Grounds crews in parks and sports clubs need their grass kept short without a driver. They need a battery robotic lawn mower that finds its way from satellite signals, corrected by a reference antenna already on site, and returns to our existing dock. It works among people, trees and goalposts, so it must notice a knock from any side or being lifted. One person must be able to pick it up. It lives outdoors and is hosed clean.

We make battery garden machines. Assembly is by hand with simple jigs, and we have no welding line. New tools must pay for themselves within three years.

| Target | Limit |
|---|---|
| Area | 12,000 m², all cut within 3 days |
| Cutting width | 300 mm |
| Cutting height | 20 to 80 mm, set by the machine |
| Cutter speed | 2,500 rpm |
| Travel speed | at least 0.6 m/s |
| Slope | 45 %: climb, descend, and stand without power |
| Mean power at work | 90 W |
| Overall size | at most 800 × 600 × 340 mm, to pass gates and benches |
| Mass | at most 20 kg |
| Water | IPX5 |
| Dock | two contacts 50 mm apart, 81 mm above ground; 21.6 V nominal pack, charged at 6.1 A |
| Safety | IEC 60335-2-107; blades stop within 2 s of a lift, a knock or the stop button |
| Volume | 4,000 a year |
| Factory cost | at most €900 |

---

**What the slope and the area ask**

A 45 % slope leans 24.2°. At the 20 kg limit, gravity pulls back with 196 N × 0.41 = 80 N. If grass drags with a tenth of the load, that adds 18 N. On wheels of 111 mm radius, 98 N asks 10.9 N m, or 5.5 N m from each of two driven wheels. Standing still asks 4.5 N m each.

At 60 rpm the wheels give 0.70 m/s. With a 300 mm cut that is about 750 m² an hour. A 21.6 V, 6 Ah pack holds 130 Wh, which is 1.4 hours at 90 W, and it charges in about an hour. The whole area then takes about 27 hours, charging included. That leaves room in three days for overlap and turning, so a larger, heavier pack isn't needed for that. But it means about 11 full charges every three days, so the pack's life must be checked.

**Keeping the nose down**

Two rear wheels drive and steer by their difference in speed, and two castors carry the nose. Steered front wheels would need another actuator and couldn't turn on the spot.

The battery could go in the tail or the nose. I put it 300 mm ahead of the axle, which brings the centre of mass to an estimated 96 mm ahead of the axle and 140 mm up. The mower then tips backward at 96/140 = 69 %. In the tail, about 90 mm behind the axle, the 1.3 kg pack would move that centre back by nearly 30 mm. The limit would fall to about 49 %, and grass drag would use up what is left.

**A shell that feels, a chassis that stays dry**

A fixed body with contact strips would need sealed switches all round, and would still not notice a lift. Instead the whole outer shell floats on four posts. In each, a coil spring bends for a knock and a plunger rises for a lift. The travel is 10 mm sideways and 8 mm up. Hall sensors read magnets through closed plastic, so none of these sensors breaks the seal. Washers on the posts, wider than the shell's holes, hold the chassis when someone lifts by the shell.

Camera and radar slow the mower to 0.25 m/s near an obstacle ahead. At 20 kg that leaves ½ × 20 × 0.25² = 0.6 J for the springs, two rubber buffers and the stop ribs. Nothing looks back, and reversing into something at 0.7 m/s would bring 4.9 J, so the controller holds reversing to 0.25 m/s too.

Below the shell, a tub and lid of glass-filled polypropylene hold the electronics. Sixteen screws close them on a 4 mm cord in a 3 mm groove, which squeezes the cord by a quarter. The castor bearings sit outside that seal.

**Wheels without gears**

A small geared motor would be lighter, but its gears would wear and make noise in a wet hub. I use a direct-drive outer-rotor motor with a stator 124 mm across and 24 mm long. Its rated 5.5 N m asks 9.5 kPa of shear in the air gap. The peak is 12 N m.

Shorted windings can slow a wheel but can't hold it. A spring-applied 5 N m brake therefore sits inside each stator, above the 4.5 N m needed.

The tread's centre lies between the two 6001 bearings. The stainless axle is held in a clamp whose outer edge is 51 mm from that centre. The full 196 N on one wheel gives 10 N m. At the flatted, hollow section of about 133 mm³ that is 75 MPa, roughly a third of yield. Kerb shocks and the flats' sharp ends add to that and must be worked out. The motor lead leaves through the axle's 6.5 mm bore.

**Cutting at any height**

Five small blades swing on a disc, with their tips on a 300 mm circle. At 2,500 rpm each pulls on its screw with about 22 N, and it folds back when it strikes something hard. A 118 W brushless motor drives the disc directly. It is wound for 2,500 rpm under load at 18 V, because one that makes 3,000 rpm at 24 V would fall to about 2,250 at the end of a charge. A free-turning skid plate below keeps the spinning disc off the grass.

Tilting the cutter on an arm would change the blades' angle with height. I lift it straight on two 10 mm rods with an 8 × 2 mm screw, which holds its place without a brake. The carriage weighs about 2.5 kg and hangs 70 mm ahead of the rods, while the screw pulls 28 mm behind them. With friction in the pull, the couple is 24.5 N × 70 mm + 58 N × 28 mm = 3.3 N m. Over 30 mm of guide that is about 110 N at each end, or 33 N of friction at 0.15. Lifting therefore takes about 58 N of the 100 N available, before the bellows' push, which is still to be measured. One rod runs in a bush and the other in a slot, so their spacing can't jam them. A rubber bellows seals the moving motor cup to the tub.

**Castors without a weld**

Each wheel is 84 mm across and trails its swivel by 25 mm. A fork bent from 3 mm steel is bolted to a turned stem, because there is no welding line. Swivel and wheel all run on sealed 608 bearings.

**Tools for 4,000 a year**

Thermoformed covers need cheaper tools, but trimming them and bonding in screw bosses by hand would load every mower. I chose injection moulding to save that work. ASA goes where the sun falls, and the covers screw on from inside. The walls draft and most inside corners are rounded.

Motor housings, end plates and axle clamps are die-cast aluminium, machined only at seats, joints and screw holes. The housing's bearing seat and ring seat are turned in one chucking, so they run true to each other. Flat steel pieces are laser-cut, with no tools to pay for. Castor forks, with their bends, and blades, at 20,000 a year, are stamped. Rods, stems and axles are turned. Bellows and the shell's sockets are moulded in EPDM.

One design of driver board serves both wheels and the cutter, and one design of sensor board serves six places. Stators, magnet rings, the cutter and lift motors, brakes, bearings, battery, camera, radar and radio are bought.

**Wires and the stop circuit**

The battery and charge leads run along the right of the mower, those of camera and radar along the left. The cutter's leads have slack for 60 mm of travel. The lid's leads come down in one loom that lets the lid rise 200 mm.

The stop button, or a broken wire to its sensor, clears a latch and cuts the drive supply. The drivers then short the windings and the wheel brakes close. Only the start button sets the latch again.

**Building it and reaching the blades**

The tub takes castors, contacts, bellows, boards, lift, cutter carriage, hub motors and battery, in that order. The lid closes it. Wheels, guard, disc, skid plate and posts follow. The finished shell snaps on last and gets four screws.

For service, those four screws and two lamp plugs free the shell, sixteen screws free the lid, and the battery lifts out from above once its strap is off. One hole in the skid plate turns to each blade screw in turn.

**Check against the brief**

- **Area:** met by calculation at 90 W, about 27 hours. To be tested on grass.
- **Cutting width and height:** met, 300 mm and 20 to 80 mm, with hard stops at both ends.
- **Cutter speed:** met by the motor's winding, 2,500 rpm under load down to 18 V at the motor. The loss in driver and leads is to be measured. It draws about a ninth more current than a winding for 3,000 rpm at 24 V.
- **Travel speed:** 0.70 m/s at the hub motors' rated 24 V. At full load it falls by more than the voltage does, to below 0.63 m/s at 21.6 V and below 0.52 at 18 V, so the 0.6 is missed late in a charge: they need a winding for 60 rpm under full load at 18 V. To be tested on a nearly empty pack.
- **Slope:** the climb isn't shown. At 20 kg it leaves almost none of the motors' rated torque to spare, on a guessed grass drag, so their heating above it must be worked out. The brakes hold 5 N m against 4.5, too thin a margin for worn or damp linings: they must be rated at 9 N m, twice the need. The 78 × 22 mm drawn for each may not hold that, so the brake's length and the hub round it have to be worked out. Grip is the weak spot: standing nose down, the rear tyres carry only 48 % of the weight and need a friction of 0.85. Rubber lugs won't find that on wet grass, so this is missed as drawn: the drive treads need studs that bite into the turf and may mark it, sized by pull tests. Their drag may take the climb past the motors' rated torque, so it must be measured too. Climbing, descending and standing are all to be tested on wet grass.
- **Mean power:** to be tested.
- **Size:** met as drawn, within 722 × 548 × 300 mm, which leaves 78 mm of length for the soft nose.
- **Mass:** not yet shown. The budget is 17.4 kg, but my sum of the pieces is nearer 18.7 kg. That leaves 1.3 kg for the stronger brakes, studs and soft nose. To be weighed.
- **IPX5:** to be tested.
- **Dock:** met as drawn, contacts 50 mm apart at 81 mm. They lie back inside the nose, so the soft face must leave the dock room to reach them. To be tried on the existing dock.
- **Finding its way:** antenna and receiver are drawn, but the link and data format of the reference antenna on site must be asked of the buyer, and the fix tested under trees.
- **Safety and the 2 s stop:** to be tested, and missed as drawn for a knock at full speed. If camera and radar both miss an obstacle, the shell meets it at up to 0.7 m/s with 4.9 J, about eight times the 0.6 J left at 0.25 m/s. The nose needs a soft face, its depth worked out for 4.9 J.
- **Volume:** the processes suit 4,000 a year, but assembly hours aren't worked out and tool payback is not costed. Both must be, against the three years, before tools are ordered.
- **Cost:** not costed, so the €900 isn't shown until pieces and assembly are priced. Shared boards, untooled flat steel and moulded-in bosses serve it.

One handling risk stays open. The grip's finger opening is 210 mm ahead of the centre of mass, so the mower hangs tail down from one hand. It could slip and fall, so a lip 110 mm wide inside the tail's lower edge gives the second hand a grip, to carry it level. At 20 kg that hand takes about 84 N. The grip still needs a marking that asks for both hands, the posts and screws must be worked out for the lift, and one person must try it.

The stronger brakes, the studs, the soft nose, the hub motors' new winding and the grip's marking aren't in the model below yet. I won't release the mower without them.

design.py (build123d, millimetres) builds the pieces and their assembly, and ends with product, the parts list, where each made piece names the folder of its shop programs. Its other words: bodies: what moves as one, the first standing still; joins: how the copies of a body hold; joints: a tree, each at 0 in the pose drawn; after: joints that move first; stops: copies that meet at the end of a range; loops: pins that close a linkage; couples: gears, screws, belts and cables; rolls: how it runs on the floor; springs: their two ends; cables: drawn only; order: each copy with the way it comes from, and how far; show: about six seconds of the product at work; along: threaded on before the wire is fixed; flexes: a piece that bends as the hinge; slings: cloth or cord fast to two bodies; yearly: how many are made in a year; spec: the ratings, loads, sizes and flows of such a product; drives: what moves each axis; unit: two parts of one bought reducer or screw. Part 1 of 4:

FILE: design.py
"""Robotic lawn mower with RTK navigation: a sealed chassis on two hub motors and two castors, a lifting cutter, and a floating shell.
Origin on the floor under the middle of the rear axle; the nose points to +x."""
import math
from functools import cache

from build123d import *


# ================================================================ main sizes
WALL = 3
DRAFT = math.tan(math.radians(1))
SHUT_OFF = math.tan(math.radians(4))  # the lean of faces on which the halves of a mould close on each other
COVE, ROOT = WALL / 2, 1.2  # inside corners of the mouldings: between walls, and at the roots of ribs and bosses
WIDE = 400  # further than anything reaches to either side
AXLE_Z = 111
MOTOR_Y = 202  # joint face of each hub motor
WHEEL_ANGLE = -1.5  # the first arm of the trim
CASTOR = (362, 154)  # swivel axis
CASTOR_ANGLE = 20
SPINDLE_X = 175
CUT_LOW, CUT_HIGH, CUT = 20, 80, 50  # height of the blades: least, most, as drawn
FLOAT, RISE = 10, 8  # travel of the shell, sideways and up
POSTS = ((-61, 159), (326, 102))
LID_Z = 188  # the lid's deck, on which the posts stand
BALL_Z, WELL_Z = 57, 62  # ball centre and floor of the shell's well, above that deck
SOCKET_HOLE = 16

# Thread-forming screws: pilot, clearance, boss
PILOT, CLEAR, BOSS = 3.3, 4.6, 8.6  # 4.2
SMALL_PILOT, SMALL_CLEAR, SMALL_BOSS = 2.3, 3.2, 6.4  # 2.9
SCREW_LENGTH, COVER_LENGTH, SMALL_LENGTH, STUD_SCREW_LENGTH = 13, 16, 9.5, 13

# ================================================================ the skin
# Sections from the tail round to the nose, each from the skirt up to the roof: (x, half width, z).
# A corner's softness says how much of the panels beside it its blend takes; _ lets a character line run straight through.
_ = None
BODY_LINES = (4, 0.7, 0.9, 0.9, 0.9, 1.4, 1.4, 0.9, 0.9, 1.1, 1.1, 2.5, 1.1, 4, 4, 4)
BODY = (
    # softness, hem, sill, sill edge, ledge, step, ledge, door below and above its rib, door edge, ledge, shoulder edge, shoulder, waist, roof edge, roof, roof, crown
    (4, (-187, 55, 30), _, (-197, 56, 120), (-200, 57, 133), (-215, 58, 148), (-227, 59, 163), (-232, 60, 182), (-234, 60, 199), (-229, 58, 212), (-216, 56, 230), (-201, 54, 256), (-199, 52, 264), (-198, 50, 273), (-193, 46, 281), (-174, 36, 283), (-152, 24, 285), (-132, 10, 287)),
    (1, (-183, 108, 30), _, (-193, 108, 120), (-196, 108, 133), (-211, 108, 149), (-222, 108, 165), (-227, 107, 183), (-228, 107, 200), (-223, 106, 213), (-210, 105, 231), (-195, 101, 256), (-193, 97, 264), (-191, 92, 272), (-186, 84, 280), (-169, 64, 282), (-148, 40, 285), (-129, 16, 287)),
    (1, (-180, 126, 30), _, (-190, 126, 120), (-193, 126, 133), (-205, 126, 149), (-211, 126, 167), (-212, 125, 184), (-210, 124, 200), (-204, 123, 214), (-193, 121, 232), (-180, 117, 256), (-178, 113, 263), (-176, 109, 272), (-172, 101, 280), (-159, 78, 282), (-142, 49, 285), (-125, 19, 288)),
    (3, (-167, 182, 30), _, (-178, 181, 119), (-181, 181, 132), (-192, 180, 147), (-197, 180, 166), (-198, 180, 185), (-196, 181, 203), (-188, 182, 223), (-176, 182, 241), (-160, 168, 257), (-157, 136, 260), (-156, 129, 270), (-153, 119, 280), (-144, 90, 283), (-132, 57, 286), (-118, 22, 288)),
    (2, (-141, 242, 30), _, (-150, 238, 116), (-153, 237, 130), (-165, 233, 145), (-171, 231, 165), (-173, 230, 186), (-170, 229, 207), (-161, 227, 231), (-154, 223, 244), (-141, 202, 258), (-131, 149, 260), (-130, 141, 269), (-128, 130, 281), (-123, 97, 285), (-116, 60, 288), (-108, 24, 289)),
    (1.5, (-131, 262, 30), _, (-136, 259, 114), (-137, 258, 128), (-137, 257, 144), (-136, 256, 164), (-134, 255, 186), (-130, 254, 208), (-122, 252, 233), (-117, 249, 246), (-106, 216, 259), (-100, 154, 261), (-99, 146, 270), (-98, 135, 282), (-96, 101, 287), (-94, 62, 289), (-92, 25, 290)),
    (4, (-70, 270, 30), _, (-70, 266, 112), _, _, (-70, 263, 160), _, _, (-68, 259, 234), (-67, 256, 246), (-62, 221, 259), (-58, 159, 261), (-57, 150, 271), (-56, 139, 284), (-55, 105, 290), (-54, 64, 292), (-53, 26, 293)),
    (4, (20, 274, 30), _, (25, 270, 110), _, _, (20, 267, 150), _, _, (10, 262, 228), (9, 259, 240), (8, 223, 257), (6, 168, 259), (5, 159, 271), (4, 148, 285), (3, 110, 293), (2, 67, 296), (2, 27, 297)),
    (1.5, (122, 272, 30), _, (132, 268, 108), _, _, (116, 266, 142), _, _, (72, 261, 222), (68, 258, 235), (66, 224, 254), (62, 178, 255), (60, 168, 269), (58, 159, 282), (56, 115, 294), (54, 70, 298), (53, 28, 299)),
    (0.7, (167, 267, 30), _, (170, 263, 102), (167, 258, 110), (161, 257, 122), (155, 256, 134), _, _, (108, 253, 206), (98, 250, 219), (93, 222, 240), (88, 186, 244), (88, 175, 260), (86, 166, 278), (84, 118, 294), (82, 71, 299), (80, 28, 300)),
    (0.7, (183, 265, 30), _, (184, 261, 101), (183, 248, 106), (177, 246, 117), (172, 243, 126), _, _, (133, 229, 186), (129, 226, 193), (124, 220, 202), (114, 196, 216), (112, 181, 246), (110, 170, 274), (108, 120, 293), (106, 72, 299), (104, 28, 300)),
    (0.7, (195, 264, 30), _, (195, 260, 100), (194, 247, 105), (187, 245, 116), (181, 241, 123), _, _, (142, 227, 183), (140, 221, 188), (138, 218, 196), (134, 198, 208), (134, 185, 236), (134, 173, 272), (133, 122, 291), (131, 73, 298), (129, 28, 300)),
    (0.7, (207, 262, 30), _, (207, 258, 98), (205, 245, 104), (197, 244, 115), (192, 235, 122), _, _, (151, 222, 181), (151, 217, 186), (152, 215, 194), (156, 198, 204), (160, 186, 230), (160, 173, 270), (159, 122, 289), (157, 73, 297), (155, 28, 299)),
    (4, (250, 256, 30), _, (253, 252, 92), (254, 239, 99), (254, 238, 111), (254, 229, 118), (249, 226, 134), (246, 224, 143), (240, 217, 172), (240, 212, 177), (238, 210, 185), (226, 196, 196), (220, 186, 221), (214, 170, 267), (212, 120, 285), (210, 72, 293), (208, 27, 295)),
    (0.6, (304, 249, 30), _, (307, 246, 85), (303, 232, 94), (303, 231, 105), (303, 223, 112), (301, 221, 131), (307, 214, 137), (321, 206, 164), (320, 202, 169), (315, 201, 178), (303, 190, 188), (285, 182, 215), (262, 168, 258), (262, 118, 277), (260, 70, 286), (254, 26, 289)),
    (0.6, (320, 247, 30), _, (321, 244, 86), (318, 233, 98), (316, 230, 109), (314, 220, 117), (313, 216, 131), (319, 210, 139), (333, 202, 164), (332, 197, 169), (326, 195, 177), (313, 183, 188), (298, 175, 214), (284, 162, 252), (284, 115, 273), (280, 67, 283), (272, 25, 286)),
    (1.2, (346, 244, 30), _, (347, 239, 117), (344, 232, 123), (341, 228, 132), (342, 214, 141), _, _, (348, 200, 162), (347, 195, 167), (344, 191, 175), (338, 177, 189), (331, 168, 211), (323, 154, 238), (317, 108, 266), (308, 63, 277), (294, 23, 282)),
    (2.5, (386, 237, 30), _, (382, 232, 123), (381, 226, 127), (379, 222, 135), (378, 207, 141), _, _, (378, 192, 160), (376, 187, 165), (373, 182, 173), (367, 168, 187), (358, 158, 205), (346, 143, 229), (335, 99, 260), (322, 56, 273), (304, 21, 279)),
    (2.5, (422, 220, 30), _, (420, 211, 118), (418, 206, 122), (415, 203, 129), (410, 190, 135), _, _, (409, 179, 157), (406, 174, 162), (403, 167, 169), (396, 154, 181), (385, 144, 199), (365, 127, 225), (349, 87, 254), (332, 49, 270), (310, 18, 278)),
    (2, (463, 172, 30), _, (461, 165, 109), (458, 162, 113), (456, 160, 120), (451, 153, 127), _, _, (448, 146, 150), (445, 143, 156), (439, 138, 163), (429, 130, 175), (415, 121, 193), (387, 103, 223), (362, 71, 251), (339, 39, 268), (314, 14, 277)),
    (3, (481, 112, 30), _, (479, 108, 100), (477, 107, 105), (476, 106, 112), (473, 103, 120), _, _, (470, 98, 143), (467, 96, 149), (460, 92, 158), (448, 86, 172), (430, 79, 192), (400, 67, 223), (371, 47, 250), (343, 26, 267), (316, 10, 276)),
    (3, (488, 50, 30), _, (486, 48, 97), (484, 47, 102), (483, 47, 109), (480, 46, 117), _, _, (477, 44, 141), (474, 43, 147), (467, 41, 156), (454, 38, 171), (436, 35, 192), (405, 30, 222), (374, 21, 249), (346, 12, 267), (318, 5, 276)),
)
HOOD_FOOT, HOOD_BROW = (439, 180), (384, 267)  # the flat front of the sensor housing
HOOD_LINES = (2, 1, 1, 3)
HOOD = (
    # softness, foot, flank, shoulder, top edge, crown
    (3, (184, 28, 180), _, (189, 28, 293), (196, 25, 298), (215, 10, 297)),
    (2, (190, 62, 180), _, (195, 57, 291), (202, 50, 296), (219, 20, 297)),
    (2, (222, 76, 180), _, (222, 68, 287), (224, 57, 293), (228, 26, 295)),
    (3, (300, 77, 180), _, (300, 69, 277), (300, 55, 285), (300, 25, 288)),
    (2, (412, 73, 180), _, (368, 62, 270), (360, 51, 279), (345, 22, 282)),
    (1, (HOOD_FOOT[0], 64, HOOD_FOOT[1]), _, (HOOD_BROW[0], 55, HOOD_BROW[1]), (373, 47, 277), (351, 17, 281)),
    (1, (HOOD_FOOT[0], 44, HOOD_FOOT[1]), _, (HOOD_BROW[0], 40, HOOD_BROW[1]), (374, 32, 277), (354, 8, 281)),
)

# Seams and edges as seen from the side: (x, z) or (x, z, corner radius)
SEAM = ((-260, 261), (96, 272, 20), (152, 229, 40), (285, 213.5), (344, 201, 200), (520, 166))  # the deck that the covers stand on
DECK = 4
ARCH = ((-123, 59, 5), (-114, 105, 200), (-100, 187, 36), (-8, 177, 150), (30, 170, 22), (73, 100, 60), (78, 46, 4))
REAR_SEAM = ((-260, 241), (-29, 210, 12), (-4, 176))
REAR_BUMPER_EDGE = ((-260, 55), *ARCH[:3], (REAR_SEAM[2][0], ARCH[3][1] - 0.7), *REAR_SEAM[1::-1])
NOSE_SEAM = ((400, 47), (420, 112, 100), (423, 131, 30), (434, 148, 14), (520, 156))
NOSE_BUMPER_EDGE = (*NOSE_SEAM, (520, 43))
SCOOP = ((104, 260), (171, 256, 300), (228, 249, 70), (256, 236, 60), (292, 208), (292, 190), (104, 190))
GAP = 0.6  # between panels
# Seams and openings as seen from above: (x, y) or (x, y, corner radius)
STRIP_REAR = ((5, 40, 200), (20, 112, 60), (54, 163), (54, 230))
STRIP_FRONT = ((38, 40, 200), (51, 114, 60), (95, 172), (95, 230))
STRIP_GAP = 1.8
CONSOLE_OPENING = ((-156, 82, 42), (-28, 82, 36))
COLLAR_Z = 268
COLLAR_TAB = (-156.7, 0, 2.2, 9)  # takes the gate
DECK_OPENING = ((-157, 107, 40), (80, 107, 60), (130, 138, 60), (356, 136, 30), (388, 116, 20))
# Ribs under the deck, which meet the lid when the shell has floated its whole way: from, to, z of the lower edge
BUFFER_AT, BUFFER = (385.9, 94, 165), (5, 7, 8, 20)  # rubber on the two front ribs: its face; bulb, jaws, width, height
BUMP_STOPS = (((-158.6, 50), (-212, 50), 248), ((-95, 108.6), (-95, 134), 248), ((75, 108.6), (75, 134), 250), ((316, 143.4), (316, 212), 174),
              ((BUFFER_AT[0] + BUFFER[0], BUFFER_AT[1]), (414, BUFFER_AT[1]), BUFFER_AT[2] - 1))
REAR_STOP = (-171.2, 92, 127)  # a cross of ribs on the rear bumper, which takes a low knock into the tub
TAIL_GRIP = (-180, 58, 55)  # a lip inside the rear bumper's lower edge, for the second hand: x of its edge, underside, half width; it passes the lid's screws as the shell comes down
BRIDGE = (44, 100)  # ties the two sides of the deck and takes the sprue
HOOD_HEM = ((170, 267), (240, 267, 20), (325, 232, 20), (372, 232, 20), (412, 197), (460, 197))
HOOD_SEAM = ((410, 61), (433.4, 61, 5), (428.6, 22, 120))  # blunts the front cover's edge under the camera
HOOD_REAR_SEAM = ((191.5, 25, 150), (198, 56.5, 23), (232, 63.5, 160), (298, 63.5))  # and behind the housing, where it would run out to a knife edge
GRIP = ((226, 46, 14), (329, 44, 14))  # the pocket on top of the sensor housing
GRIP_Z, GRIP_FLOOR = 272, 2.5
GRIP_SCREWS = (262, 53)
GRIP_RIBS = ((331, 24, 8, 2), (312, 47, 2, 10))  # bear under the housing's roof when a hand lifts the tray: x, y, length, width
WINDOW = ((389, 32, 4), (419, 32, 4))  # camera and radar look through it
PANE, PANE_CORNER = (70, 76, 1.5), 6
INSERT_WALL = ((112, 160), (190, 164), (288, 156))
INSERT_TOP = ((100, 265), (175, 262), (232, 254), (262, 238), (296, 214))
INSERT_LEDGE = ((122, 162), (190, 164.5), (276, 158.5), (276, 179, 4), (210, 182), (150, 183, 20), (122, 174, 4))  # the floor of the scoop
# Shallow facets and creases in the skin, as seen from above
FACET, CREASE = 0.7, 2  # depth; width of a crease
REAR_FACET = ((-140, 172), (-129, 133, 9), (-4, 133, 24), (34, 172))
WELL_TAIL = ((328, 86.5), (359, 89, 1.5), (337, 114))  # each front well runs out toward the nose
COVER_CREASE = ((262, 107), (287, 127, 150), (332, 152))
DOOR_CREASE = ((257, 171.5), (274, 175.5, 80), (316, 180.5, 20), (330, 191))  # carries the scoop's front edge down to the door
FENDER_DISH = ((256, (-58, 177, 30, 18, 8)), (262.5, (-58, 183.5, 68, 48, 22)))  # blends each rear well into its fender: z and outline of floor and rim
WELL_D, WELL_FLARE = 32, 6

# Screws of the shell, all from inside
DECK_SCREWS = {"Rear cover": ((-122, 122), (-6, 126)), "Cross strip": ((46, 127),), "Front cover": ((84, 130), (330, 148), (399, 76)), "Side insert": ((165, 153), (250, 151))}
PAD = 5  # under the deck, for their heads
HOOD_EARS = ((222, 85, 267), (358, 76, 232))
NOSE_TABS = ((446, 40, 145), (424, 122, 145))
REAR_TABS = ((-182, 62, 229), (-120, 222, 218))
TAB = 3
NOSE_FINGERS = ((409, 216, 76), (415, 209.8, 95))  # lap inside the shell at the seam, above the castors' sweep, so that a knock can't spread the bumper
LAMP = (96, 12, 14, 112)  # lens width, height, depth to the ears, screw spacing
FRONT_LAMP, REAR_LAMP = (476, 128), (-230, 190)  # x of the lens, z
DOCK_MOUTH = (100, 26, 79)  # width, height, z
TROUGH_Z = 252.5  # floor of the lid's three troughs, which bring the magnets near their sensors
REAR_MAGNET, FRONT_MAGNET = (24, -62, TROUGH_Z + 3), (172, 70, TROUGH_Z + 3)  # together they tell a push from a turn of the shell
MAGNET_D, MAGNET_H, MAGNET_SEAT = 8, 3, 8.1  # bonded in, south pole toward the sensor


# ================================================================ helpers
def sides(*points):
    """Each point on the right and on the left."""
    return [(p[0], side * p[1], *p[2:]) for p in points for side in (-1, 1)]


def closed(half):
    """A whole plan outline, anticlockwise, from its left half given from tail to nose."""
    return (*((p[0], -p[1], *p[2:]) for p in half), *half[::-1])


def oblong(x, y, length, width, r=0):
    return tuple((x + a * length / 2, y + b * width / 2, r) for a, b in ((-1, -1), (1, -1), (1, 1), (-1, 1)))


def polar(r, angle):
    return r * math.cos(math.radians(angle)), r * math.sin(math.radians(angle))


def circle_of(r, count, start=0):
    return [polar(r, start + 360 * k / count) for k in range(count)]


def height(line, x):
    """The height of a side-view line at x."""
    a, b = next((a, b) for a, b in zip(line, line[1:]) if a[0] <= x <= b[0])
    return a[1] + (b[1] - a[1]) * (x - a[0]) / (b[0] - a[0])


def outline(points, grow=0.0):
    """A closed line through corners (u, v) or (u, v, radius), moved outward by grow."""
    corners = [Vector(p[0], p[1]) for p in points]
    hand = math.copysign(1, sum(a.cross(b).Z for a, b in zip(corners, corners[1:] + corners[:1])))
    ends = []
    for k, c in enumerate(corners):
        a, b = (c - corners[k - 1]).normalized(), (corners[(k + 1) % len(corners)] - c).normalized()
        turn = math.atan2(a.cross(b).Z, a.dot(b))
        c += Vector(a.Y + b.Y, -a.X - b.X) * (hand * grow / (1 + a.dot(b)))
        r = max(points[k][2] + grow * hand * math.copysign(1, turn), 0.2) if len(points[k]) > 2 and points[k][2] else 0
        reach = r * abs(math.tan(turn / 2))
        ends.append((c - a * reach, c + (b - a).normalized() * (r / math.cos(turn / 2) - r), c + b * reach) if r else (c,))
    edges = []
    for end, following in zip(ends, ends[1:] + ends[:1]):
        edges += [Edge.make_three_point_arc(*end)] if len(end) > 1 else []
        edges.append(Edge.make_line(end[-1], following[0]))
    return Wire(edges)


def drafted(points, z0, z1, grow0=0.0, grow1=None, plane=Plane.XY):
    """An outline raised from z0 to z1; unless told otherwise it narrows by one degree a side."""
    grow1 = grow0 - abs(z1 - z0) * DRAFT if grow1 is None else grow1
    if grow0 == grow1:
        return Solid.extrude(plane.offset(z0) * Face(outline(points, grow0)), plane.z_dir * (z1 - z0))
    return Solid.make_loft([plane.offset(z) * outline(points, grow) for z, grow in ((z0, grow0), (z1, grow1))], ruled=True)


def across(points, grow=0.0, half=WIDE):
    """A side view, drawn through from side to side."""
    return drafted(points, -half, half, grow, grow, Plane.XZ)


def under(line, drop=0.0):
    """All that lies under a side-view line."""
    return across((*((p[0], p[1] - drop, *p[2:]) for p in line), (line[-1][0], -20), (line[0][0], -20)))


def peg(at, z0, z1, d0, d1=None, plane=Plane.XY):
    """A boss, pin or hole from z0 to z1; unless told otherwise it narrows by one degree a side."""
    d1 = d0 - 2 * abs(z1 - z0) * DRAFT if d1 is None else d1
    base = Plane(plane.from_local_coords((at[0], at[1], z0)), x_dir=plane.x_dir, z_dir=plane.z_dir * math.copysign(1, z1 - z0))
    return Solid.make_cylinder(d0 / 2, abs(z1 - z0), base) if d0 == d1 else Solid.make_cone(d0 / 2, d1 / 2, abs(z1 - z0), base)


def bore(at, z0, z1, d, plane=Plane.XY):
    return peg(at, z0, z1, d, d, plane)


def boss(at, face, root, d=BOSS, plane=Plane.XY):
    """A screw boss, d across at its face and thicker toward its root."""
    return peg(at, face, root, d, d + abs(root - face) * DRAFT * 1.2, plane)


def pilot(at, face, root, d=PILOT, plane=Plane.XY):
    """Its cored hole."""
    return peg(at, face, root, d, d - abs(root - face) * DRAFT * 1.05, plane)


def tube(at, face, root, d=BOSS, hole=PILOT, plane=Plane.XY):
    """A screw boss that is cored right down to the wall."""
    return boss(at, face, root, d, plane) - pilot(at, face, root, hole, plane)


def rib(a, b, root, tip, thick=2.2):
    """A rib from a to b in plan, standing on z = root."""
    way, lean = Vector(*b) - Vector(*a), abs(tip - root) * DRAFT * 0.6
    base = Plane((*a, root), x_dir=way, z_dir=way.cross(Vector(0, 0, tip - root)))
    return Solid.make_wedge(way.length, abs(tip - root), thick, lean, lean, way.length - lean, thick - lean, base.offset(-thick / 2))


def rounded_off(solid, end, radius):
    """A body with the edge round its lowest (0) or highest (-1) face rounded."""
    return solid.fillet(radius, solid.faces().sort_by(Axis.Z)[end].edges())


def inside_corners(piece):
    """The edges in which two faces of a piece meet in a sharp inside corner."""
    flanks = {}
    for face in piece.faces():
        for edge in face.edges():
            flanks.setdefault(edge, []).append((edge, face))
    pairs = [pair for pair in flanks.values() if len(pair) == 2]
    return ShapeList(edge for (edge, a), (_edge, b) in pairs if a.normal_at(edge @ 0.5).cross(b.normal_at(edge @ 0.5)).dot(edge % 0.5) < -0.3)


def band(line, thick):
    """The outline of a wall of even thickness along a centre line, (u, v) or (u, v, bend radius)."""
    corners = [Vector(p[0], p[1]) for p in line]
    ways = [(b - a).normalized() for a, b in zip(corners, corners[1:])]
    edges = {1: [], -1: []}
    for p, c, a, b in zip(line, corners, ways[:1] + ways, ways + ways[-1:]):
        for side, edge in edges.items():
            at = c + Vector(a.Y + b.Y, -a.X - b.X) * (side * thick / 2 / (1 + a.dot(b)))
            edge.append((at.X, at.Y, p[2] + side * math.copysign(thick / 2, a.cross(b).Z) if len(p) > 2 else 0))
    return (*edges[1], *edges[-1][::-1])


def turned(points):
    """A round piece from half of its section, (radius, z)."""
    with BuildPart() as piece:
        revolve(section(points), Axis.Z)
    return piece.part


def section(points):
    """Half of a round piece's section, (radius, z), ready to revolve about z."""
    return Plane.XZ * Face(outline(points))


def panel_corners(sections):
    """The corners of a skin's panels, closed at the centre plane."""
    rows = []
    for _soft, *row in sections:
        given = [k for k, p in enumerate(row) if p]
        spans = [(max(g for g in given if g <= k), min(g for g in given if g >= k)) for k in range(len(row))]
        rows.append([Vector(row[a]) + (Vector(row[b]) - Vector(row[a])) * ((k - a) / max(b - a, 1)) for k, (a, b) in enumerate(spans)])
    rows = [[Vector(p.X, 0, p.Z) for p in rows[0]], *rows, [Vector(p.X, 0, p.Z) for p in rows[-1]]]
    spine = {0: 2, 1: 3, len(rows) - 2: -2, len(rows) - 1: -1}
    return [[*row, Vector(row[-1].X + spine.get(k, 0), 0, row[-1].Z)] for k, row in enumerate(rows)]


def sunk(rows, depth):
    """Those corners, moved so far into the body."""
    n, m = len(rows), len(rows[0])
    inward = {(i, j): (rows[i][j + 1] - rows[i + 1][j]).cross(rows[i + 1][j + 1] - rows[i][j]).normalized() for i in range(n - 1) for j in range(m - 1)}
    out = [[] for _row in rows]
    for i in range(n):
        for j in range(m):
            a, b = min(max(i, 1), n - 2), min(j, m - 2)
            near = [inward[k] for k in ((a - 1, b - 1), (a, b - 1), (a - 1, b), (a, b)) if k in inward]
            way = sum(near, Vector()).normalized()
            p = rows[i][j] - way * (depth * len(near) / sum(way.dot(v) for v in near))
            out[i].append(Vector(p.X, p.Y if (a, b) == (i, j) else 0, p.Z if j else rows[i][0].Z - depth))
    return out


def blends(points, softness):
    """Start, corner and end of the blend at each inner point."""
    softness = (0, *softness, 0)
    meet = [p + (q - p) * (s / (s + t)) for p, q, s, t in zip(points, points[1:], softness, softness[1:])]
    return list(zip(meet, points[1:], meet[1:]))


@cache
def sculpt(sections, lines, depth):
    """A smooth symmetric body through its sections, at that depth under the outer face."""
    up = [blends(row, lines) for row in sunk(panel_corners(sections), depth)]
    around = [s[0] for s in sections]
    patches = [patch for j in range(len(lines)) for patch in zip(*(blends([row[j][k] for row in up], around) for k in range(3)))]
    faces = [Face.make_bezier_surface([[Vector(p.X, side * p.Y, p.Z) for p in line] for line in patch]) for patch in patches for side in (1, -1)]
    hem = [Edge.make_bezier(*(Vector(p.X, side * p.Y, p.Z) for p in patch[0])) for side in (1, -1) for patch in patches[:len(sections)]]
    return Solid(Shell([*faces, Face(Wire(hem))])).fix()


def skin(depth=0):
    return sculpt(BODY, BODY_LINES, depth)


def hood(depth=0):
    return sculpt(HOOD, HOOD_LINES, depth)


def hollowed(outside, room):
    """A moulding: its outer body, less the room that the core leaves."""
    with BuildPart() as piece:
        add(outside)
        add(room, mode=Mode.SUBTRACT)
    return piece.part


# ================================================================ shell and covers
def deck_z(p):
    return height(SEAM, p[0])


@cache
def roof(depth):
    """The skin above the deck, which the covers are cut from."""
    return skin(depth) - under(SEAM, 2 + depth)


def wells(post, wall=0):
    """The round recesses over a pair of posts, or the cups that they lie in."""
    return [peg(p, LID_Z + WELL_Z - wall, LID_Z + WELL_Z + 36, WELL_D + 2 * wall - WELL_FLARE * wall / 36, WELL_D + 2 * wall + WELL_FLARE) for p in sides(post)]


def dishes(wall=0):
    """The dishes in both fenders, or the bulges under them."""
    return [Solid.make_loft([Plane.XY.offset(z - wall) * outline(oblong(x, side * y, *size), wall / 3) for z, (x, y, *size) in FENDER_DISH], ruled=True) for side in (-1, 1)]


def facets(plan, z0, z1):
    """What sinks the skin inside that plan, on both sides; its walls draw upward."""
    lean = (z1 - z0) * DRAFT * 0.3
    return [drafted([(p[0], side * p[1], *p[2:]) for p in plan], z0, z1, -lean, lean) - skin(FACET) for side in (-1, 1)]


def socket_holes(post):
    return [bore(p, LID_Z + WELL_Z + 1, LID_Z + WELL_Z - WALL - 1, SOCKET_HOLE) for p in sides(post)]


@cache
def shell_outside():
    with BuildPart() as body:
        add(skin())
        add(under(SEAM), mode=Mode.INTERSECT)
        add(drafted(closed(DECK_OPENING), 280, 180, 2, -3) - drafted(oblong((BRIDGE[0] + BRIDGE[1]) / 2, 0, BRIDGE[1] - BRIDGE[0], 2 * WIDE), 281, 179, -0.5, 4.5), mode=Mode.SUBTRACT)
        add([rounded_off(well, 0, COVE) for well in wells(POSTS[0])], mode=Mode.SUBTRACT)
        add(dishes(), mode=Mode.SUBTRACT)
        add(facets(band(DOOR_CREASE, CREASE), 170, 256), mode=Mode.SUBTRACT)
        add(socket_holes(POSTS[0]), mode=Mode.SUBTRACT)
    return body.part


@cache
def shell_room():
    screws, posts = sides(*(p for some in DECK_SCREWS.values() for p in some)), sides(*NOSE_TABS, *REAR_TABS)
    with BuildPart() as room:
        add(skin(WALL))
        add(under(SEAM, DECK), mode=Mode.INTERSECT)
        fillet(room.edges(Select.NEW), COVE)  # between deck and flank
        add(under((*REAR_SEAM[:2], (REAR_SEAM[2][0], ARCH[3][1] - 0.7), *ARCH[4:], *NOSE_SEAM)))  # skirt, arch and the room for both bumpers
        stops = [rib((a[0], side * a[1]), (b[0], side * b[1]), deck_z(a), z, 2.4) for a, b, z in BUMP_STOPS for side in (-1, 1)]
        add(wells(POSTS[0], WALL) + stops + [tube(p, p[2], p[2] + 42) for p in posts], mode=Mode.SUBTRACT)
        fillet([edge for edge in room.edges(Select.NEW) if all(math.dist(tuple(edge @ 0.5)[:2], p[:2]) > PILOT for p in posts)], ROOT)
        add(dishes(WALL), mode=Mode.SUBTRACT)
        add([peg(p, deck_z(p) - PAD, deck_z(p), 10, 10 + 2 * PAD) for p in screws], mode=Mode.SUBTRACT)
        add([peg(p, deck_z(p) - PAD - 1, deck_z(p) + 3, CLEAR + 0.8, CLEAR - 0.3) for p in screws])
    return room.part


def make_shell():
    return hollowed(shell_outside(), shell_room())


def tabs(places, root, half):
    """Tongues that reach from a bumper's wall, at x = root, under the shell's bosses."""
    out = []
    for x, y, z in sides(*places):
        way = math.copysign(1, root - x)
        tip, run = x - way * 8, abs(root - x)
        plan = drafted(((tip, y - 9, 2), (root, y - half), (root, y + half), (tip, y + 9, 2)), z - 5, z + 2, 0, 0)
        lean = DRAFT * 0.52
        out.append(plan & across(((tip, z - 0.04 - 8 * lean), (root, z - 0.04 + run * lean), (root, z - TAB + 0.04 - run * lean), (tip, z - TAB + 0.04 + 8 * lean))))
    return out


def drilled_bumper(outside, room, places):
    """Each tab has a closed hole, so that no pull can draw it from under its screw."""
    with BuildPart() as bumper:
        add(hollowed(outside, room))
        add([bore(p, p[2] - TAB - 0.5, p[2] + 0.5, CLEAR) for p in sides(*places)], mode=Mode.SUBTRACT)
    return bumper.part


def lamp_slot(lamp):
    way = math.copysign(1, lamp[0])
    return drafted(oblong(0, lamp[1], LAMP[0], LAMP[1], 4), lamp[0] - way * 9, lamp[0] + way * 11, 0.2, 1.2, Plane.YZ)


def lamp_bosses(lamp):
    way = math.copysign(1, lamp[0])
    return [tube((side * LAMP[3] / 2, lamp[1]), lamp[0] - way * LAMP[2], lamp[0] + way * 6, SMALL_BOSS, SMALL_PILOT, Plane.YZ) for side in (-1, 1)]


@cache
def nose_bumper_outside():
    with BuildPart() as body:
        add(skin())
        add(drafted(oblong(460, 0, 140, 2 * WIDE), 40, 170, 0, 0), mode=Mode.INTERSECT)
        add(lamp_slot(FRONT_LAMP), mode=Mode.SUBTRACT)
        add(drafted(oblong(0, DOCK_MOUTH[2], *DOCK_MOUTH[:2], 8), 475, 495, 0, 1, Plane.YZ), mode=Mode.SUBTRACT)
    return body.part


@cache
def nose_bumper_room():
    with BuildPart() as room:
        add(drafted(oblong(440, 0, 150, 600), 15, 200, 0, 0))
        add(across(NOSE_BUMPER_EDGE, -GAP / 2), mode=Mode.SUBTRACT)
        add(skin(WALL) & drafted(oblong(445, 0, 130, 2 * WIDE), 35, 180, 0, 0))
        add(tabs(NOSE_TABS, 485, 20), mode=Mode.SUBTRACT)
        add(lamp_bosses(FRONT_LAMP), mode=Mode.SUBTRACT)
        add([drafted(oblong(y - math.copysign(3.5, y), z, 7, 2.4), x - 8, x + 20, -0.14, 0.35, Plane.YZ) for x, y, z in sides(*NOSE_FINGERS)], mode=Mode.SUBTRACT)
    return room.part


def make_nose_bumper():
    return drilled_bumper(nose_bumper_outside(), nose_bumper_room(), NOSE_TABS)


@cache
def rear_bumper_outside():
    with BuildPart() as body:
        add(skin())
        add(drafted(oblong(-130, 0, 260, 2 * WIDE), 45, 245, 0, 0), mode=Mode.INTERSECT)
        add(lamp_slot(REAR_LAMP), mode=Mode.SUBTRACT)
    return body.part


@cache
def rear_bumper_room():
    with BuildPart() as room:
        add(drafted(oblong(-115, 0, 280, 620), 25, 270, 0, 0))
        add(across(REAR_BUMPER_EDGE, -GAP / 2), mode=Mode.SUBTRACT)
        add(skin(WALL) & drafted(oblong(-120, 0, 260, 2 * WIDE), 40, 250, 0, 0))
        add(tabs(REAR_TABS[:1], -225, 19) + tabs(REAR_TABS[1:], -185, 19), mode=Mode.SUBTRACT)
        add(lamp_bosses(REAR_LAMP), mode=Mode.SUBTRACT)
        add([drafted(oblong(y, z, *size), x, x - 34, 0, 0.35, Plane.YZ) for x, y, z in sides(REAR_STOP) for size in ((2, 14), (20, 2))], mode=Mode.SUBTRACT)
        edge, low, half = TAIL_GRIP
        lip = across(((edge, low, 0.8), (edge, low + 2.2, 0.8), (edge - 16, low + 2.4), (edge - 16, low - 0.2)))
        add(drafted(((edge, -half), (edge, half), (edge - 16, half + 0.2), (edge - 16, -half - 0.2)), low - 5, low + 5, 0, 0) & lip, mode=Mode.SUBTRACT)
    return room.part


def make_rear_bumper():
    return drilled_bumper(rear_bumper_outside(), rear_bumper_room(), REAR_TABS)


def strip_band(grow):
    """The cross strip in plan."""
    return drafted((*sorted(sides(*STRIP_FRONT), key=lambda p: p[1]), *sorted(sides(*STRIP_REAR), key=lambda p: -p[1])), 255, 312, grow + 1.5, grow - 1.5)


def cover_bosses(name):
    return [tube(p, deck_z(p) - 4, deck_z(p) + 36, hole=PILOT + 0.06) for p in sides(*DECK_SCREWS[name])]


def magnet_boss(at):
    """It hangs from a cover and carries a bump magnet at its tip."""
    return boss(at, at[2], 300, 12) - [bore(at, at[2] - 1, at[2] + MAGNET_H, MAGNET_SEAT), peg(at, at[2], 300, 7)]


def magnet_stem(at):
    """The outer body that such a boss needs under the deck."""
    return bore(at, at[2] - 1, at[2] + 18, 16)


@cache
def rear_cover_outside():
    with BuildPart() as body:
        add(roof(0))
        add(drafted(oblong(-75, 0, 270, 2 * WIDE), 250, 310, 0, 0), mode=Mode.INTERSECT)
        add(drafted(closed(CONSOLE_OPENING), COLLAR_Z - 2, 280, -0.7, 0), mode=Mode.SUBTRACT)
        add(drafted(closed(CONSOLE_OPENING), 280, 300, 0, 4), mode=Mode.SUBTRACT)
        add(facets(REAR_FACET, 255, 295), mode=Mode.SUBTRACT)
    return body.part


@cache
def rear_cover_room():
    with BuildPart() as room:
        add(roof(WALL) & drafted(oblong(-75, 0, 280, 2 * WIDE), 245, 310, 0, 0))
        add(drafted(closed(CONSOLE_OPENING), COLLAR_Z, 279, 1.9, 2.6), mode=Mode.SUBTRACT)  # the collar round the console
        add(drafted(closed(CONSOLE_OPENING), 279, 299, 2.6, 6.6), mode=Mode.SUBTRACT)
        fillet(room.edges(Select.NEW).filter_by_position(Axis.Z, 280, 299), ROOT)
        add(cover_bosses("Rear cover"), mode=Mode.SUBTRACT)
        add(under(SEAM))
        add(drafted(oblong(*COLLAR_TAB), COLLAR_Z + 0.5, COLLAR_Z - 5.5), mode=Mode.SUBTRACT)
        add(drafted((*sorted(sides(*STRIP_REAR), key=lambda p: -p[1]), (130, -230), (130, 230)), 255, 312, STRIP_GAP + 1.5, STRIP_GAP - 1.5))
    return room.part


def make_rear_cover():
    return hollowed(rear_cover_outside(), rear_cover_room())


@cache
def cross_strip_outside():
    with BuildPart() as body:
        add(roof(0))
        add(strip_band(0), mode=Mode.INTERSECT)
        add(magnet_stem(REAR_MAGNET))
    return body.part


@cache
def cross_strip_room():
    with BuildPart() as room:
        add(roof(WALL) & drafted(oblong(50, 0, 160, 2 * WIDE), 240, 310, 0, 0))
        add(cover_bosses("Cross strip"), mode=Mode.SUBTRACT)
        add(under(SEAM))
        add(magnet_boss(REAR_MAGNET), mode=Mode.SUBTRACT)
    return room.part


def make_cross_strip():
    return hollowed(cross_strip_outside(), cross_strip_room())


@cache
def front_cover_outside():
    with BuildPart() as body:
        add(roof(0))
        add(drafted(oblong(260, 0, 460, 2 * WIDE), 150, 310, 0, 0), mode=Mode.INTERSECT)
        add(facets(WELL_TAIL, 235, 270) + facets(band(COVER_CREASE, CREASE), 222, 284) + facets(band(DOOR_CREASE, CREASE), 170, 256), mode=Mode.SUBTRACT)
        add([rounded_off(well, 0, COVE) for well in wells(POSTS[1])], mode=Mode.SUBTRACT)
        add(socket_holes(POSTS[1]), mode=Mode.SUBTRACT)
    return body.part


@cache
def front_cover_room():
    with BuildPart() as room:
        add(roof(WALL) & drafted(oblong(260, 0, 470, 2 * WIDE), 140, 310, 0, 0))
        add(wells(POSTS[1], WALL), mode=Mode.SUBTRACT)
        fillet(room.edges(Select.NEW), ROOT)
        add(cover_bosses("Front cover"), mode=Mode.SUBTRACT)
        add([tube(p, p[2] + WALL, p[2] + 30) for p in sides(*HOOD_EARS)], mode=Mode.SUBTRACT)
        add(under(SEAM))
        add(across(SCOOP))
        add(magnet_boss(FRONT_MAGNET), mode=Mode.SUBTRACT)
        add(hood(-GAP))
        add(drafted(closed(HOOD_SEAM), 185, 212, 0.8, 0.8 - 27 * SHUT_OFF))
        add(drafted(closed(HOOD_REAR_SEAM), 274, 299, 25 * SHUT_OFF, 0))
        add(drafted((*sorted(sides(*STRIP_FRONT), key=lambda p: p[1]), (-10, 230), (-10, -230)), 255, 312, GAP + 1.5, GAP - 1.5))
    return room.part


def make_front_cover():
    return hollowed(front_cover_outside(), front_cover_room())


@cache
def sensor_housing_outside():
    with BuildPart() as body:
        add(hood())
        add([drafted(oblong(x, math.copysign(abs(y) - 8, y), 14, 28, 6), z + WALL, z - 1, 0, 0.1) for x, y, z in sides(*HOOD_EARS)])
        add(drafted(closed(GRIP), GRIP_Z + 4, 300, 0.2, 0.7), mode=Mode.SUBTRACT)
        add(drafted(closed(WINDOW), 275, 210, 1.5, -1.5), mode=Mode.SUBTRACT)
        add([bore(p, p[2] + WALL + 1, p[2] - 2, CLEAR) for p in sides(*HOOD_EARS)], mode=Mode.SUBTRACT)
    return body.part


@cache
def sensor_housing_room():
    with BuildPart() as room:
        add(hood(WALL))
        add([tube(p, GRIP_Z, 298, SMALL_BOSS, SMALL_PILOT) for p in sides(GRIP_SCREWS)], mode=Mode.SUBTRACT)
        add(under(HOOD_HEM))
    return room.part


def make_sensor_housing():
    return hollowed(sensor_housing_outside(), sensor_housing_room())


def make_grip_insert():
    """The black tray in the top of the sensor housing."""
    bottom = GRIP_Z - GRIP_FLOOR
    with BuildPart() as tray:
        add(drafted(closed(GRIP), bottom, 300, 0, -0.4) & hood(0.4))
        add([drafted(oblong(x, y - math.copysign(3, y), 11, 16, 4), bottom, GRIP_Z) for x, y in sides(GRIP_SCREWS)])
        add([drafted(oblong(*rib), bottom, 285) & hood(WALL + 0.2) for rib in sides(*GRIP_RIBS)])
        add(drafted(closed(GRIP), GRIP_Z, 301, -3, -2.4), mode=Mode.SUBTRACT)
        fillet(inside_corners(tray), ROOT)
        add(drafted(oblong(306, 0, 32, 74, 9), bottom, GRIP_Z, 0, 0.1), mode=Mode.SUBTRACT)  # room for the fingers
        add([bore(p, bottom, GRIP_Z, SMALL_CLEAR) for p in sides(GRIP_SCREWS)], mode=Mode.SUBTRACT)
    return tray.part


def make_buffer():
    """A length of push-on edge trim; x = 0 is the face of its bulb."""
    bulb, jaws, wide, high = BUFFER
    with BuildPart() as trim:
        add(drafted(oblong((bulb + jaws) / 2, 0, bulb + jaws, wide, 2), 0, high, 0, 0))
        add(drafted(oblong(bulb + jaws, 0, 2 * jaws, 1.6), 0, high, 0, 0), mode=Mode.SUBTRACT)
    return trim.part


def make_camera_window():
    with BuildPart() as pane:
        with BuildSketch():
            RectangleRounded(*PANE[:2], PANE_CORNER)
        extrude(amount=PANE[2])
    return pane.part


def make_left_side_insert():
    """The dark back wall and floor of the scoop; it stands on the deck."""
    (x0, y0), (x1, y1), (x2, y2) = INSERT_WALL
    with BuildPart() as insert:
        add(drafted(((x0, y0), (x1, y1, 450), (x2, y2), (x2, y2 + WALL), (x1, y1 + WALL, 453), (x0, y0 + WALL)), 205, 268, 0.45, -0.55))
        add(drafted(INSERT_LEDGE, 205, 268, 0.45, -0.55) & under(SEAM, -WALL))
        for p in DECK_SCREWS["Side insert"]:
            add(peg(p, deck_z(p) - 4, deck_z(p) + 15, BOSS + 0.4))
            add(rib((p[0], p[1] + 3), (p[0], height(INSERT_WALL, p[0]) + 1), deck_z(p) - 4, deck_z(p) + 13))
        fillet(inside_corners(insert), ROOT)
        add([pilot(p, deck_z(p) - 4, deck_z(p) + 12.5, PILOT + 0.06) for p in DECK_SCREWS["Side insert"]], mode=Mode.SUBTRACT)
        add(under(INSERT_TOP), mode=Mode.INTERSECT)
        add(under(SEAM), mode=Mode.SUBTRACT)
    return insert.part


def make_right_side_insert():
    with BuildPart() as insert:
        add(mirror(make_left_side_insert(), Plane.XZ, mode=Mode.PRIVATE))
    return insert.part


# ================================================================ chassis
TUB = closed(((-158, 175, 32), (205, 175, 120), (290, 130, 80), (372, 130, 26)))  # inside the rim
FLOOR_Z, RIM_Z = AXLE_Z + 6, 150
RIM_WIDTH, CORD, CORD_AT = 10.5, 4, 5.5
LUG_OUT = 13.5
LID_LUGS = ((-158, 50, 180), (-158, 135, 180), (-84, 175, 90), (84, 175, 90), (166, 175, 90), (250, 151, 62), (318, 130, 90), (372, 66, 0))  # on the rim, and the way out
GATE_TAB = oblong(LID_LUGS[3][0], LID_LUGS[3][1] + LUG_OUT + 1, 9, 11, 1)  # the melt enters tub and lid here
LID_SCREWS = sides(*((x + polar(LUG_OUT, a)[0], y + polar(LUG_OUT, a)[1]) for x, y, a in LID_LUGS))
DOME, DOME_Z = oblong(48, 0, 390, 196, 30), 260
BAY_X, BAY_Z, BATTERY = 300, FLOOR_Z + WALL, (80, 170, 50)  # the battery lies in the nose, where its weight keeps the castors down on a climb
BAY_STOP, BAY_STOP_Y, BAY_STOP_Z = BATTERY[0] / 2 + 1.4, (38, 70), 136  # ribs ahead of it and behind it
BATTERY_SOCKET = (6, -62, 40)  # on its rear face: how far it stands out, y, height
STRAP, STRAP_Y, STRAP_PAD = (24, 220, 3), 101, (22, 130, 6)
STRAP_Z, STRAP_FOOT_Z = BAY_Z + BATTERY[2] + 4, 132  # undersides of its bridge, which presses the pad onto the battery, and of its feet
BEAM_TOP, BEAM_X = 144, (-38, 46.5, 150)  # deep ribs that carry the floor from the axles to the cutter
COLLAR_R, COLLAR_TOP = 64, 147  # the well that the cutter rises into
CLAMP_Y, CLAMP = 155, (64, 34, 4)
CLAMP_Z, RECESS = FLOOR_Z + CLAMP[2], (66, 132)  # each axle clamp lies in a recess of the floor: its length, and the y where it begins
CLAMP_HOLES = [(x, y) for x in (-24, 24) for y in (-10, 10)]
CLAMP_SCREWS = [(x, side * CLAMP_Y + y) for side in (-1, 1) for x, y in CLAMP_HOLES]
TOWER_Z = (108, 135)  # undersides of each castor's two bearings
GROMMET_HOLE, MOTOR_HOLE = 12, 20  # each grommet rides on its lead, and is pushed in from outside once the plugs have passed the bare hole
LEAD, MOTOR_LEAD = 4, 5  # the sheathed cables that pass through grommets
MOTOR_GROMMETS, LAMP_GROMMET = sides((-56, 112)), (335, 98)
SWITCH_AT, START_AT = (-64, 0), (-72, -22)
LID_GROMMETS = (*sides((257, 14, LID_Z)), (-138, 128, LID_Z), (*SWITCH_AT, DOME_Z), (*START_AT, DOME_Z))
BREATHER = (-138, -128, LID_Z)
BOARD, BOARD_Z = 1.6, 128
MAIN_AT, MAIN_BOARD = (4, 0), (72, 170)
MAIN_HOLES = [(x, y) for x in (-31, 31) for y in (-80, 0, 80)]
DRIVERS_AT, DRIVER_BOARD = ((95, -132), (95, 132), (200, -110)), (84, 74)
DRIVER_HOLES = [(x, y) for x in (-37, 37) for y in (-32, 32)]
SENSOR_BOARD, SENSOR_SPAN = (-43, 26, 18), 21  # from x, to x, width; its screws stand either side of the Hall sensor
COMPUTER_AT, COMPUTER = (-88, 0), (84, 84, 26)
COMPUTER_HOLES = [(x, y) for x in (-32, 32) for y in (-48, 48)]
CONTACT_Y, CONTACT = 25, (14, 1.5)
CONTACT_STUD, CONTACT_SCREW, CONTACT_RING = 348, 362, (4, 1.5)  # an M4 stud, clinched into each contact, takes the current through the floor and an O-ring
TERMINAL_PAD_Z, RING_GROOVE, M4_NUT = FLOOR_Z + 5, 1.15, 3.2
CONTACT_LINE = ((341, FLOOR_Z - CONTACT[1] / 2), (374, FLOOR_Z - CONTACT[1] / 2, 4.75), (410, 81, 4.75), (448, 81, 4.75), (458, 86))
MAIN_SOCKETS = {"battery": (-22, -69), "charge": (-29, -47), "pack": (-30, -34), "power 1": (21, -71), "power 2": (21, -59), "power 3": (21, -47), "lift": (30, -28), "home": (30, -14),
                "drive 1": (30, 14), "drive 2": (30, 29), "drive 3": (30, 44), "front lamp": (30, 69), "lid": (-29, 35)}
DRIVER_SOCKETS = {"power": (-33, -10), "signal": (-36, 11), "phases": (34, -9), "hall": (36, 13), "brake": (24, 32)}
LOOM, LOOM_CLEAT = 7, (-75, 80, 222)  # all the lid's leads reach the main board and the computer in one loom; it is held here, and the rest of it is a service loop
CLEATS, CLEAT_Z = {"post 3": (-125, 2.5), "radar": (108, LEAD), "bump": (116, 2.5), "camera": (125, LEAD), "post 4": (134, 2.5)}, 179  # slots in the lid's ribs: y, and the lead that each grips
LID_RIBS = (-115, 0, 90, 180)
HANG_Z = DOME_Z - WALL - 9  # what hangs under the dome
ANTENNA_AT, RADIO_AT, EAR_SPAN = (10, 0), (10, 65), 41
BRACKET_X, BRACKET, BRACKET_SCREWS = 341, (36, 64, 75, 2), sides((318, 20))  # foot, width, height, thickness
CAMERA_Z, CAMERA, RADAR_Z, RADAR, EYE_SCREW = 252, (24, 44, 22), 226, (16, 56, 28), 16
CONSOLE_X, CONSOLE, CONSOLE_Z, CONSOLE_WALL = -92, (92, 96), 277, 2.2
CONSOLE_SCREWS = sides((CONSOLE_X, 56))
SWITCH_BLOCK, SWITCH_Z = oblong(-68, 0, 30, 70, 4), 287
STOP_X, STOP, STOP_TRAVEL, STOP_FLANGE_Z, STOP_TOP = -115, (29, 72), 3, 270, 289
STOP_COVE = 1  # the button's inside corners
STOP_SPRING = (15, 0.9, 21.5)  # outside, wire, fitted length
TROUGHS = (oblong(STOP_X - 15, 0, 50, 20, 9), *(oblong(x, y + math.copysign(15, y), 36, 66, 14) for x, y, _z in (REAR_MAGNET, FRONT_MAGNET)))  # each drains through the dome's wall

# Cutter; heights from CUP_FLOOR on are above the blades' underside, those before it above the floor
LIFT_X, ROD_X, ROD_Y, ROD_D = 77, 105, 50, 10
LIFT_PLATE_Z, LIFT_PLATE_T = 155, 5
LIFT_PLATE = closed(((52, 44, 6), (108, 76, 6), (123, 76, 6)))
LIFT_PLATE_SCREWS = sides((61, 36), (115, 68))
NEMA_HOLES = [(x, y) for x in (-15.5, 15.5) for y in (-15.5, 15.5)]  # NEMA 17
HOME_AT, HOME_Z = (78, -84), 152
ROD_Z = LIFT_PLATE_Z + LIFT_PLATE_T
BUSH, ROD_SLOT, ROD_SLOT_R = (16, 30), (ROD_D + 0.1, ROD_D + 1.5), 4.5  # the left rod runs in a bush and the right one in a slot, so that their pitch is free
CUP_FLOOR, CUP_TOP = 45, ROD_Z - CUT_LOW + BUSH[1]
ROD_LENGTH = BUSH[1] + CUT_HIGH - CUT_LOW
TIE_BAR, TIE_PLAY = (16, 2 * ROD_Y + 18, 3), 0.5  # it lies between two ribs of the lid, which steady the rods in a knock
MOTOR_FACE, MOTOR_HOLES = CUP_FLOOR + 4, 30
BLADE, BLADE_HOLE_AT, BLADE_HOLE, BLADE_BEVEL = (35, 18, 0.6), 11, 6.3, 20
BLADES, PIVOT_R, DISC_R, DISC_Z, DISC_T = 5, 126, 140, 1.2, 2.6
DISC_TOP, DISC_SCREWS = 32, 12.5
BLADE_INSERT, INSERT_FLANGE = (5.6, 6), (8, 1)  # M4, heat-set from above: its hole and length; the flange keeps it from working out downward
SKID_Z, SKID_T, SKID_R, SKID_SCREWS, SKID_BEARINGS = -6.2, 2, 139, 24, (-2, 7)
SKID_PAN, RUB_R, RUB_GAP = -9, 92, 1.5  # the top of the plate's pan; a hump lifts it against a smooth ring under the disc, well short of the blade screws
SKID_SPACER = (8.2, 12, SKID_BEARINGS[1] - SKID_BEARINGS[0] - 7)  # between the inner rings; the hub's shoulder lies between the outer ones


def on(at, offsets):
    return [(at[0] + x, at[1] + y) for x, y in offsets]


def sensor_screws(at, angle=0):
    return on(at, circle_of(SENSOR_SPAN, 2, angle))


def blind(at, face, end, d=BOSS, hole=PILOT):
    """A boss inside a sealed wall, and the blind hole that runs into it from outside."""
    way = math.copysign(1, end - face)
    return boss(at, end + way * 2.4, face + way, d), pilot(at, face, end, hole)


def crush_ribs(at, z0, z1):
    """Eight ribs in a drafted bore, which grip a 608 bearing."""
    return [bore(p, z0, z1, 2) for p in on(at, circle_of(11.96, 8, 22.5))]

def make_tub():
    inside, spindle = FLOOR_Z + WALL, (SPINDLE_X, 0)
    sealed = [blind(p, CLAMP_Z, CLAMP_Z + 17, 10, 3.8) for p in CLAMP_SCREWS] + [blind(p, FLOOR_Z, FLOOR_Z + 10, SMALL_BOSS, SMALL_PILOT) for p in sides((CONTACT_SCREW, CONTACT_Y))]
    (rear, middle, front), wall = BEAM_X, TUB[-1][1] + 1
    beams = [((x, -wall), (x, wall)) for x in (rear, middle)]
    beams += [((a, s * b), (c, s * d)) for s in (-1, 1) for a, b, c, d in ((front, 60, front, wall), (rear, 97, middle, 97), (middle, 68, front, 68), (middle, 36, 121, 36), (-24, 97, -24, wall), (24, 97, 24, wall))]
    small = [(p, BOARD_Z) for p in on(MAIN_AT, MAIN_HOLES) + on(COMPUTER_AT, COMPUTER_HOLES) + [p for at in DRIVERS_AT for p in on(at, DRIVER_HOLES)]] + [(p, HOME_Z - BOARD) for p in sensor_screws(HOME_AT)]
    large = [(p, LIFT_PLATE_Z) for p in LIFT_PLATE_SCREWS] + [(p, STRAP_FOOT_Z) for p in sides((BAY_X, STRAP_Y))]
    studs, (long, begin), stops = sides((CONTACT_STUD, CONTACT_Y)), RECESS, (BAY_X - BAY_STOP, BAY_X + BAY_STOP)
    with BuildPart() as tub:
        add(rounded_off(drafted(TUB, RIM_Z - 5, FLOOR_Z, WALL), 0, 5))
        add(drafted(TUB, RIM_Z, RIM_Z - 6, RIM_WIDTH))
        add([peg(p, RIM_Z, RIM_Z - 14, BOSS + 0.4) for p in LID_SCREWS])
        add([rib((x, side * y), (x + polar(LUG_OUT, a)[0], side * (y + polar(LUG_OUT, a)[1])), RIM_Z - 1, RIM_Z - 12) for x, y, a in LID_LUGS for side in (-1, 1)])
        for x, y in sides(CASTOR):  # outriggers
            s = math.copysign(1, y)
            add(drafted(((x - 34, s * 128), (x - 9, y + s * 4), (x + 11, y + s * 4), (x + 16, s * 112)), RIM_Z, RIM_Z - 6))
            add(peg((x, y), RIM_Z, TOWER_Z[0], 29, 27.6))
            add([rib((x - 7, y - s * 6), (x - 22, s * 131), RIM_Z - 1, FLOOR_Z + 7, 2.8), rib((x + 6, y - s * 6), (x + 2, s * 121), RIM_Z - 1, FLOOR_Z + 7, 2.8)])
        fillet(inside_corners(tub), ROOT)
        add(rounded_off(drafted(TUB, RIM_Z + 1, inside, 0.1), 0, 2), mode=Mode.SUBTRACT)
        add(peg(spindle, inside - 1, COLLAR_TOP, 2 * COLLAR_R + 7, 2 * COLLAR_R + 6))
        add([rib(a, b, inside - 1, BEAM_TOP, 2.4) for a, b in beams])
        add([rib((a, y), (b, y), inside - 1, inside + 4) for y in (-46, 46) for a, b in ((222, stops[0]), (stops[1], TUB[3][0] + 1))] + [rib((-120, -wall), (-120, wall), inside - 1, inside + 4)])
        add([rib((x, s * BAY_STOP_Y[0]), (x, s * BAY_STOP_Y[1]), inside - 1, BAY_STOP_Z) for x in stops for s in (-1, 1)])
        add([b for b, _hole in sealed] + [boss(p, TERMINAL_PAD_Z, inside - 1, 12) for p in studs])
        add([drafted(((rear, s * (begin - WALL)), (long / 2 + WALL, s * (begin - WALL), 4), (long / 2 + WALL, s * wall), (rear, s * wall)), inside - 1, CLAMP_Z + WALL, 0.3) for s in (-1, 1)])
        add([boss(p, z, inside - 1, SMALL_BOSS) for p, z in small] + [boss(p, z, inside - 1) for p, z in large])
        fillet(inside_corners(tub), ROOT)
        add(drafted(GATE_TAB, RIM_Z, RIM_Z - 4))
        add(rounded_off(drafted(TUB, RIM_Z, RIM_Z - 3, CORD_AT + 2.55) - drafted(TUB, RIM_Z + 1, RIM_Z - 4, CORD_AT - 2.58, CORD_AT - 2.48), 0, 0.8), mode=Mode.SUBTRACT)  # groove of the cord seal
        add([rounded_off(drafted(oblong(*p, long, 60, 2), FLOOR_Z, CLAMP_Z, 0.3), -1, 1) for p in sides((0, begin + 30))], mode=Mode.SUBTRACT)
        add([bore(p, FLOOR_Z, z, d) for p in studs for z, d in ((TERMINAL_PAD_Z, 4.5), (FLOOR_Z + RING_GROOVE, CONTACT_RING[0] + 4))], mode=Mode.SUBTRACT)
        add([hole for _b, hole in sealed], mode=Mode.SUBTRACT)
        add([pilot(p, z, max(inside - 0.6, z - 24), SMALL_PILOT) for p, z in small] + [pilot(p, z, inside + 1) for p, z in large], mode=Mode.SUBTRACT)
        add([pilot(p, RIM_Z, RIM_Z - 11.8) for p in LID_SCREWS], mode=Mode.SUBTRACT)
        add(peg(spindle, FLOOR_Z, COLLAR_TOP, 2 * COLLAR_R + 1, 2 * COLLAR_R), mode=Mode.SUBTRACT)
        add([bore(p, FLOOR_Z, inside + 1, d) for places, d in ((MOTOR_GROMMETS, MOTOR_HOLE), ([LAMP_GROMMET], GROMMET_HOLE)) for p in places], mode=Mode.SUBTRACT)
        low, high = TOWER_Z
        seats = turned(((0, low), (11.25, low), (11.15, low + 7), (9.6, low + 7), (9.8, high), (11.06, high), (11.2, RIM_Z), (0, RIM_Z)))
        add([Pos(*p) * seats for p in sides(CASTOR)], mode=Mode.SUBTRACT)
        add([one for p in sides(CASTOR) for z in (low + 0.3, high) for one in crush_ribs(p, z, z + 6.7)])
    return tub.part


POCKET_D, POCKET_DEPTH, POCKET_COVE, POST_SENSOR_Z = 24, 26, 1, LID_Z - 31


def post_pocket():
    """What hangs under the lid's deck at each post: the plunger's pocket, tied to a screw boss on either side."""
    screws = sensor_screws((0, 0))
    with BuildPart() as pocket:
        add(drafted(oblong(0, 0, 2 * SENSOR_SPAN + 12, POCKET_D + 9), LID_Z - WALL, LID_Z - 2, 0, 0))
        add(peg((0, 0), LID_Z - 2, LID_Z - POCKET_DEPTH - 2, POCKET_D + 5.4))
        add([boss(p, POST_SENSOR_Z, LID_Z - 2, SMALL_BOSS) for p in screws])
        add(rib(*screws, LID_Z - 2, LID_Z - POCKET_DEPTH, 2))
        fillet(inside_corners(pocket), ROOT)
    return pocket.part
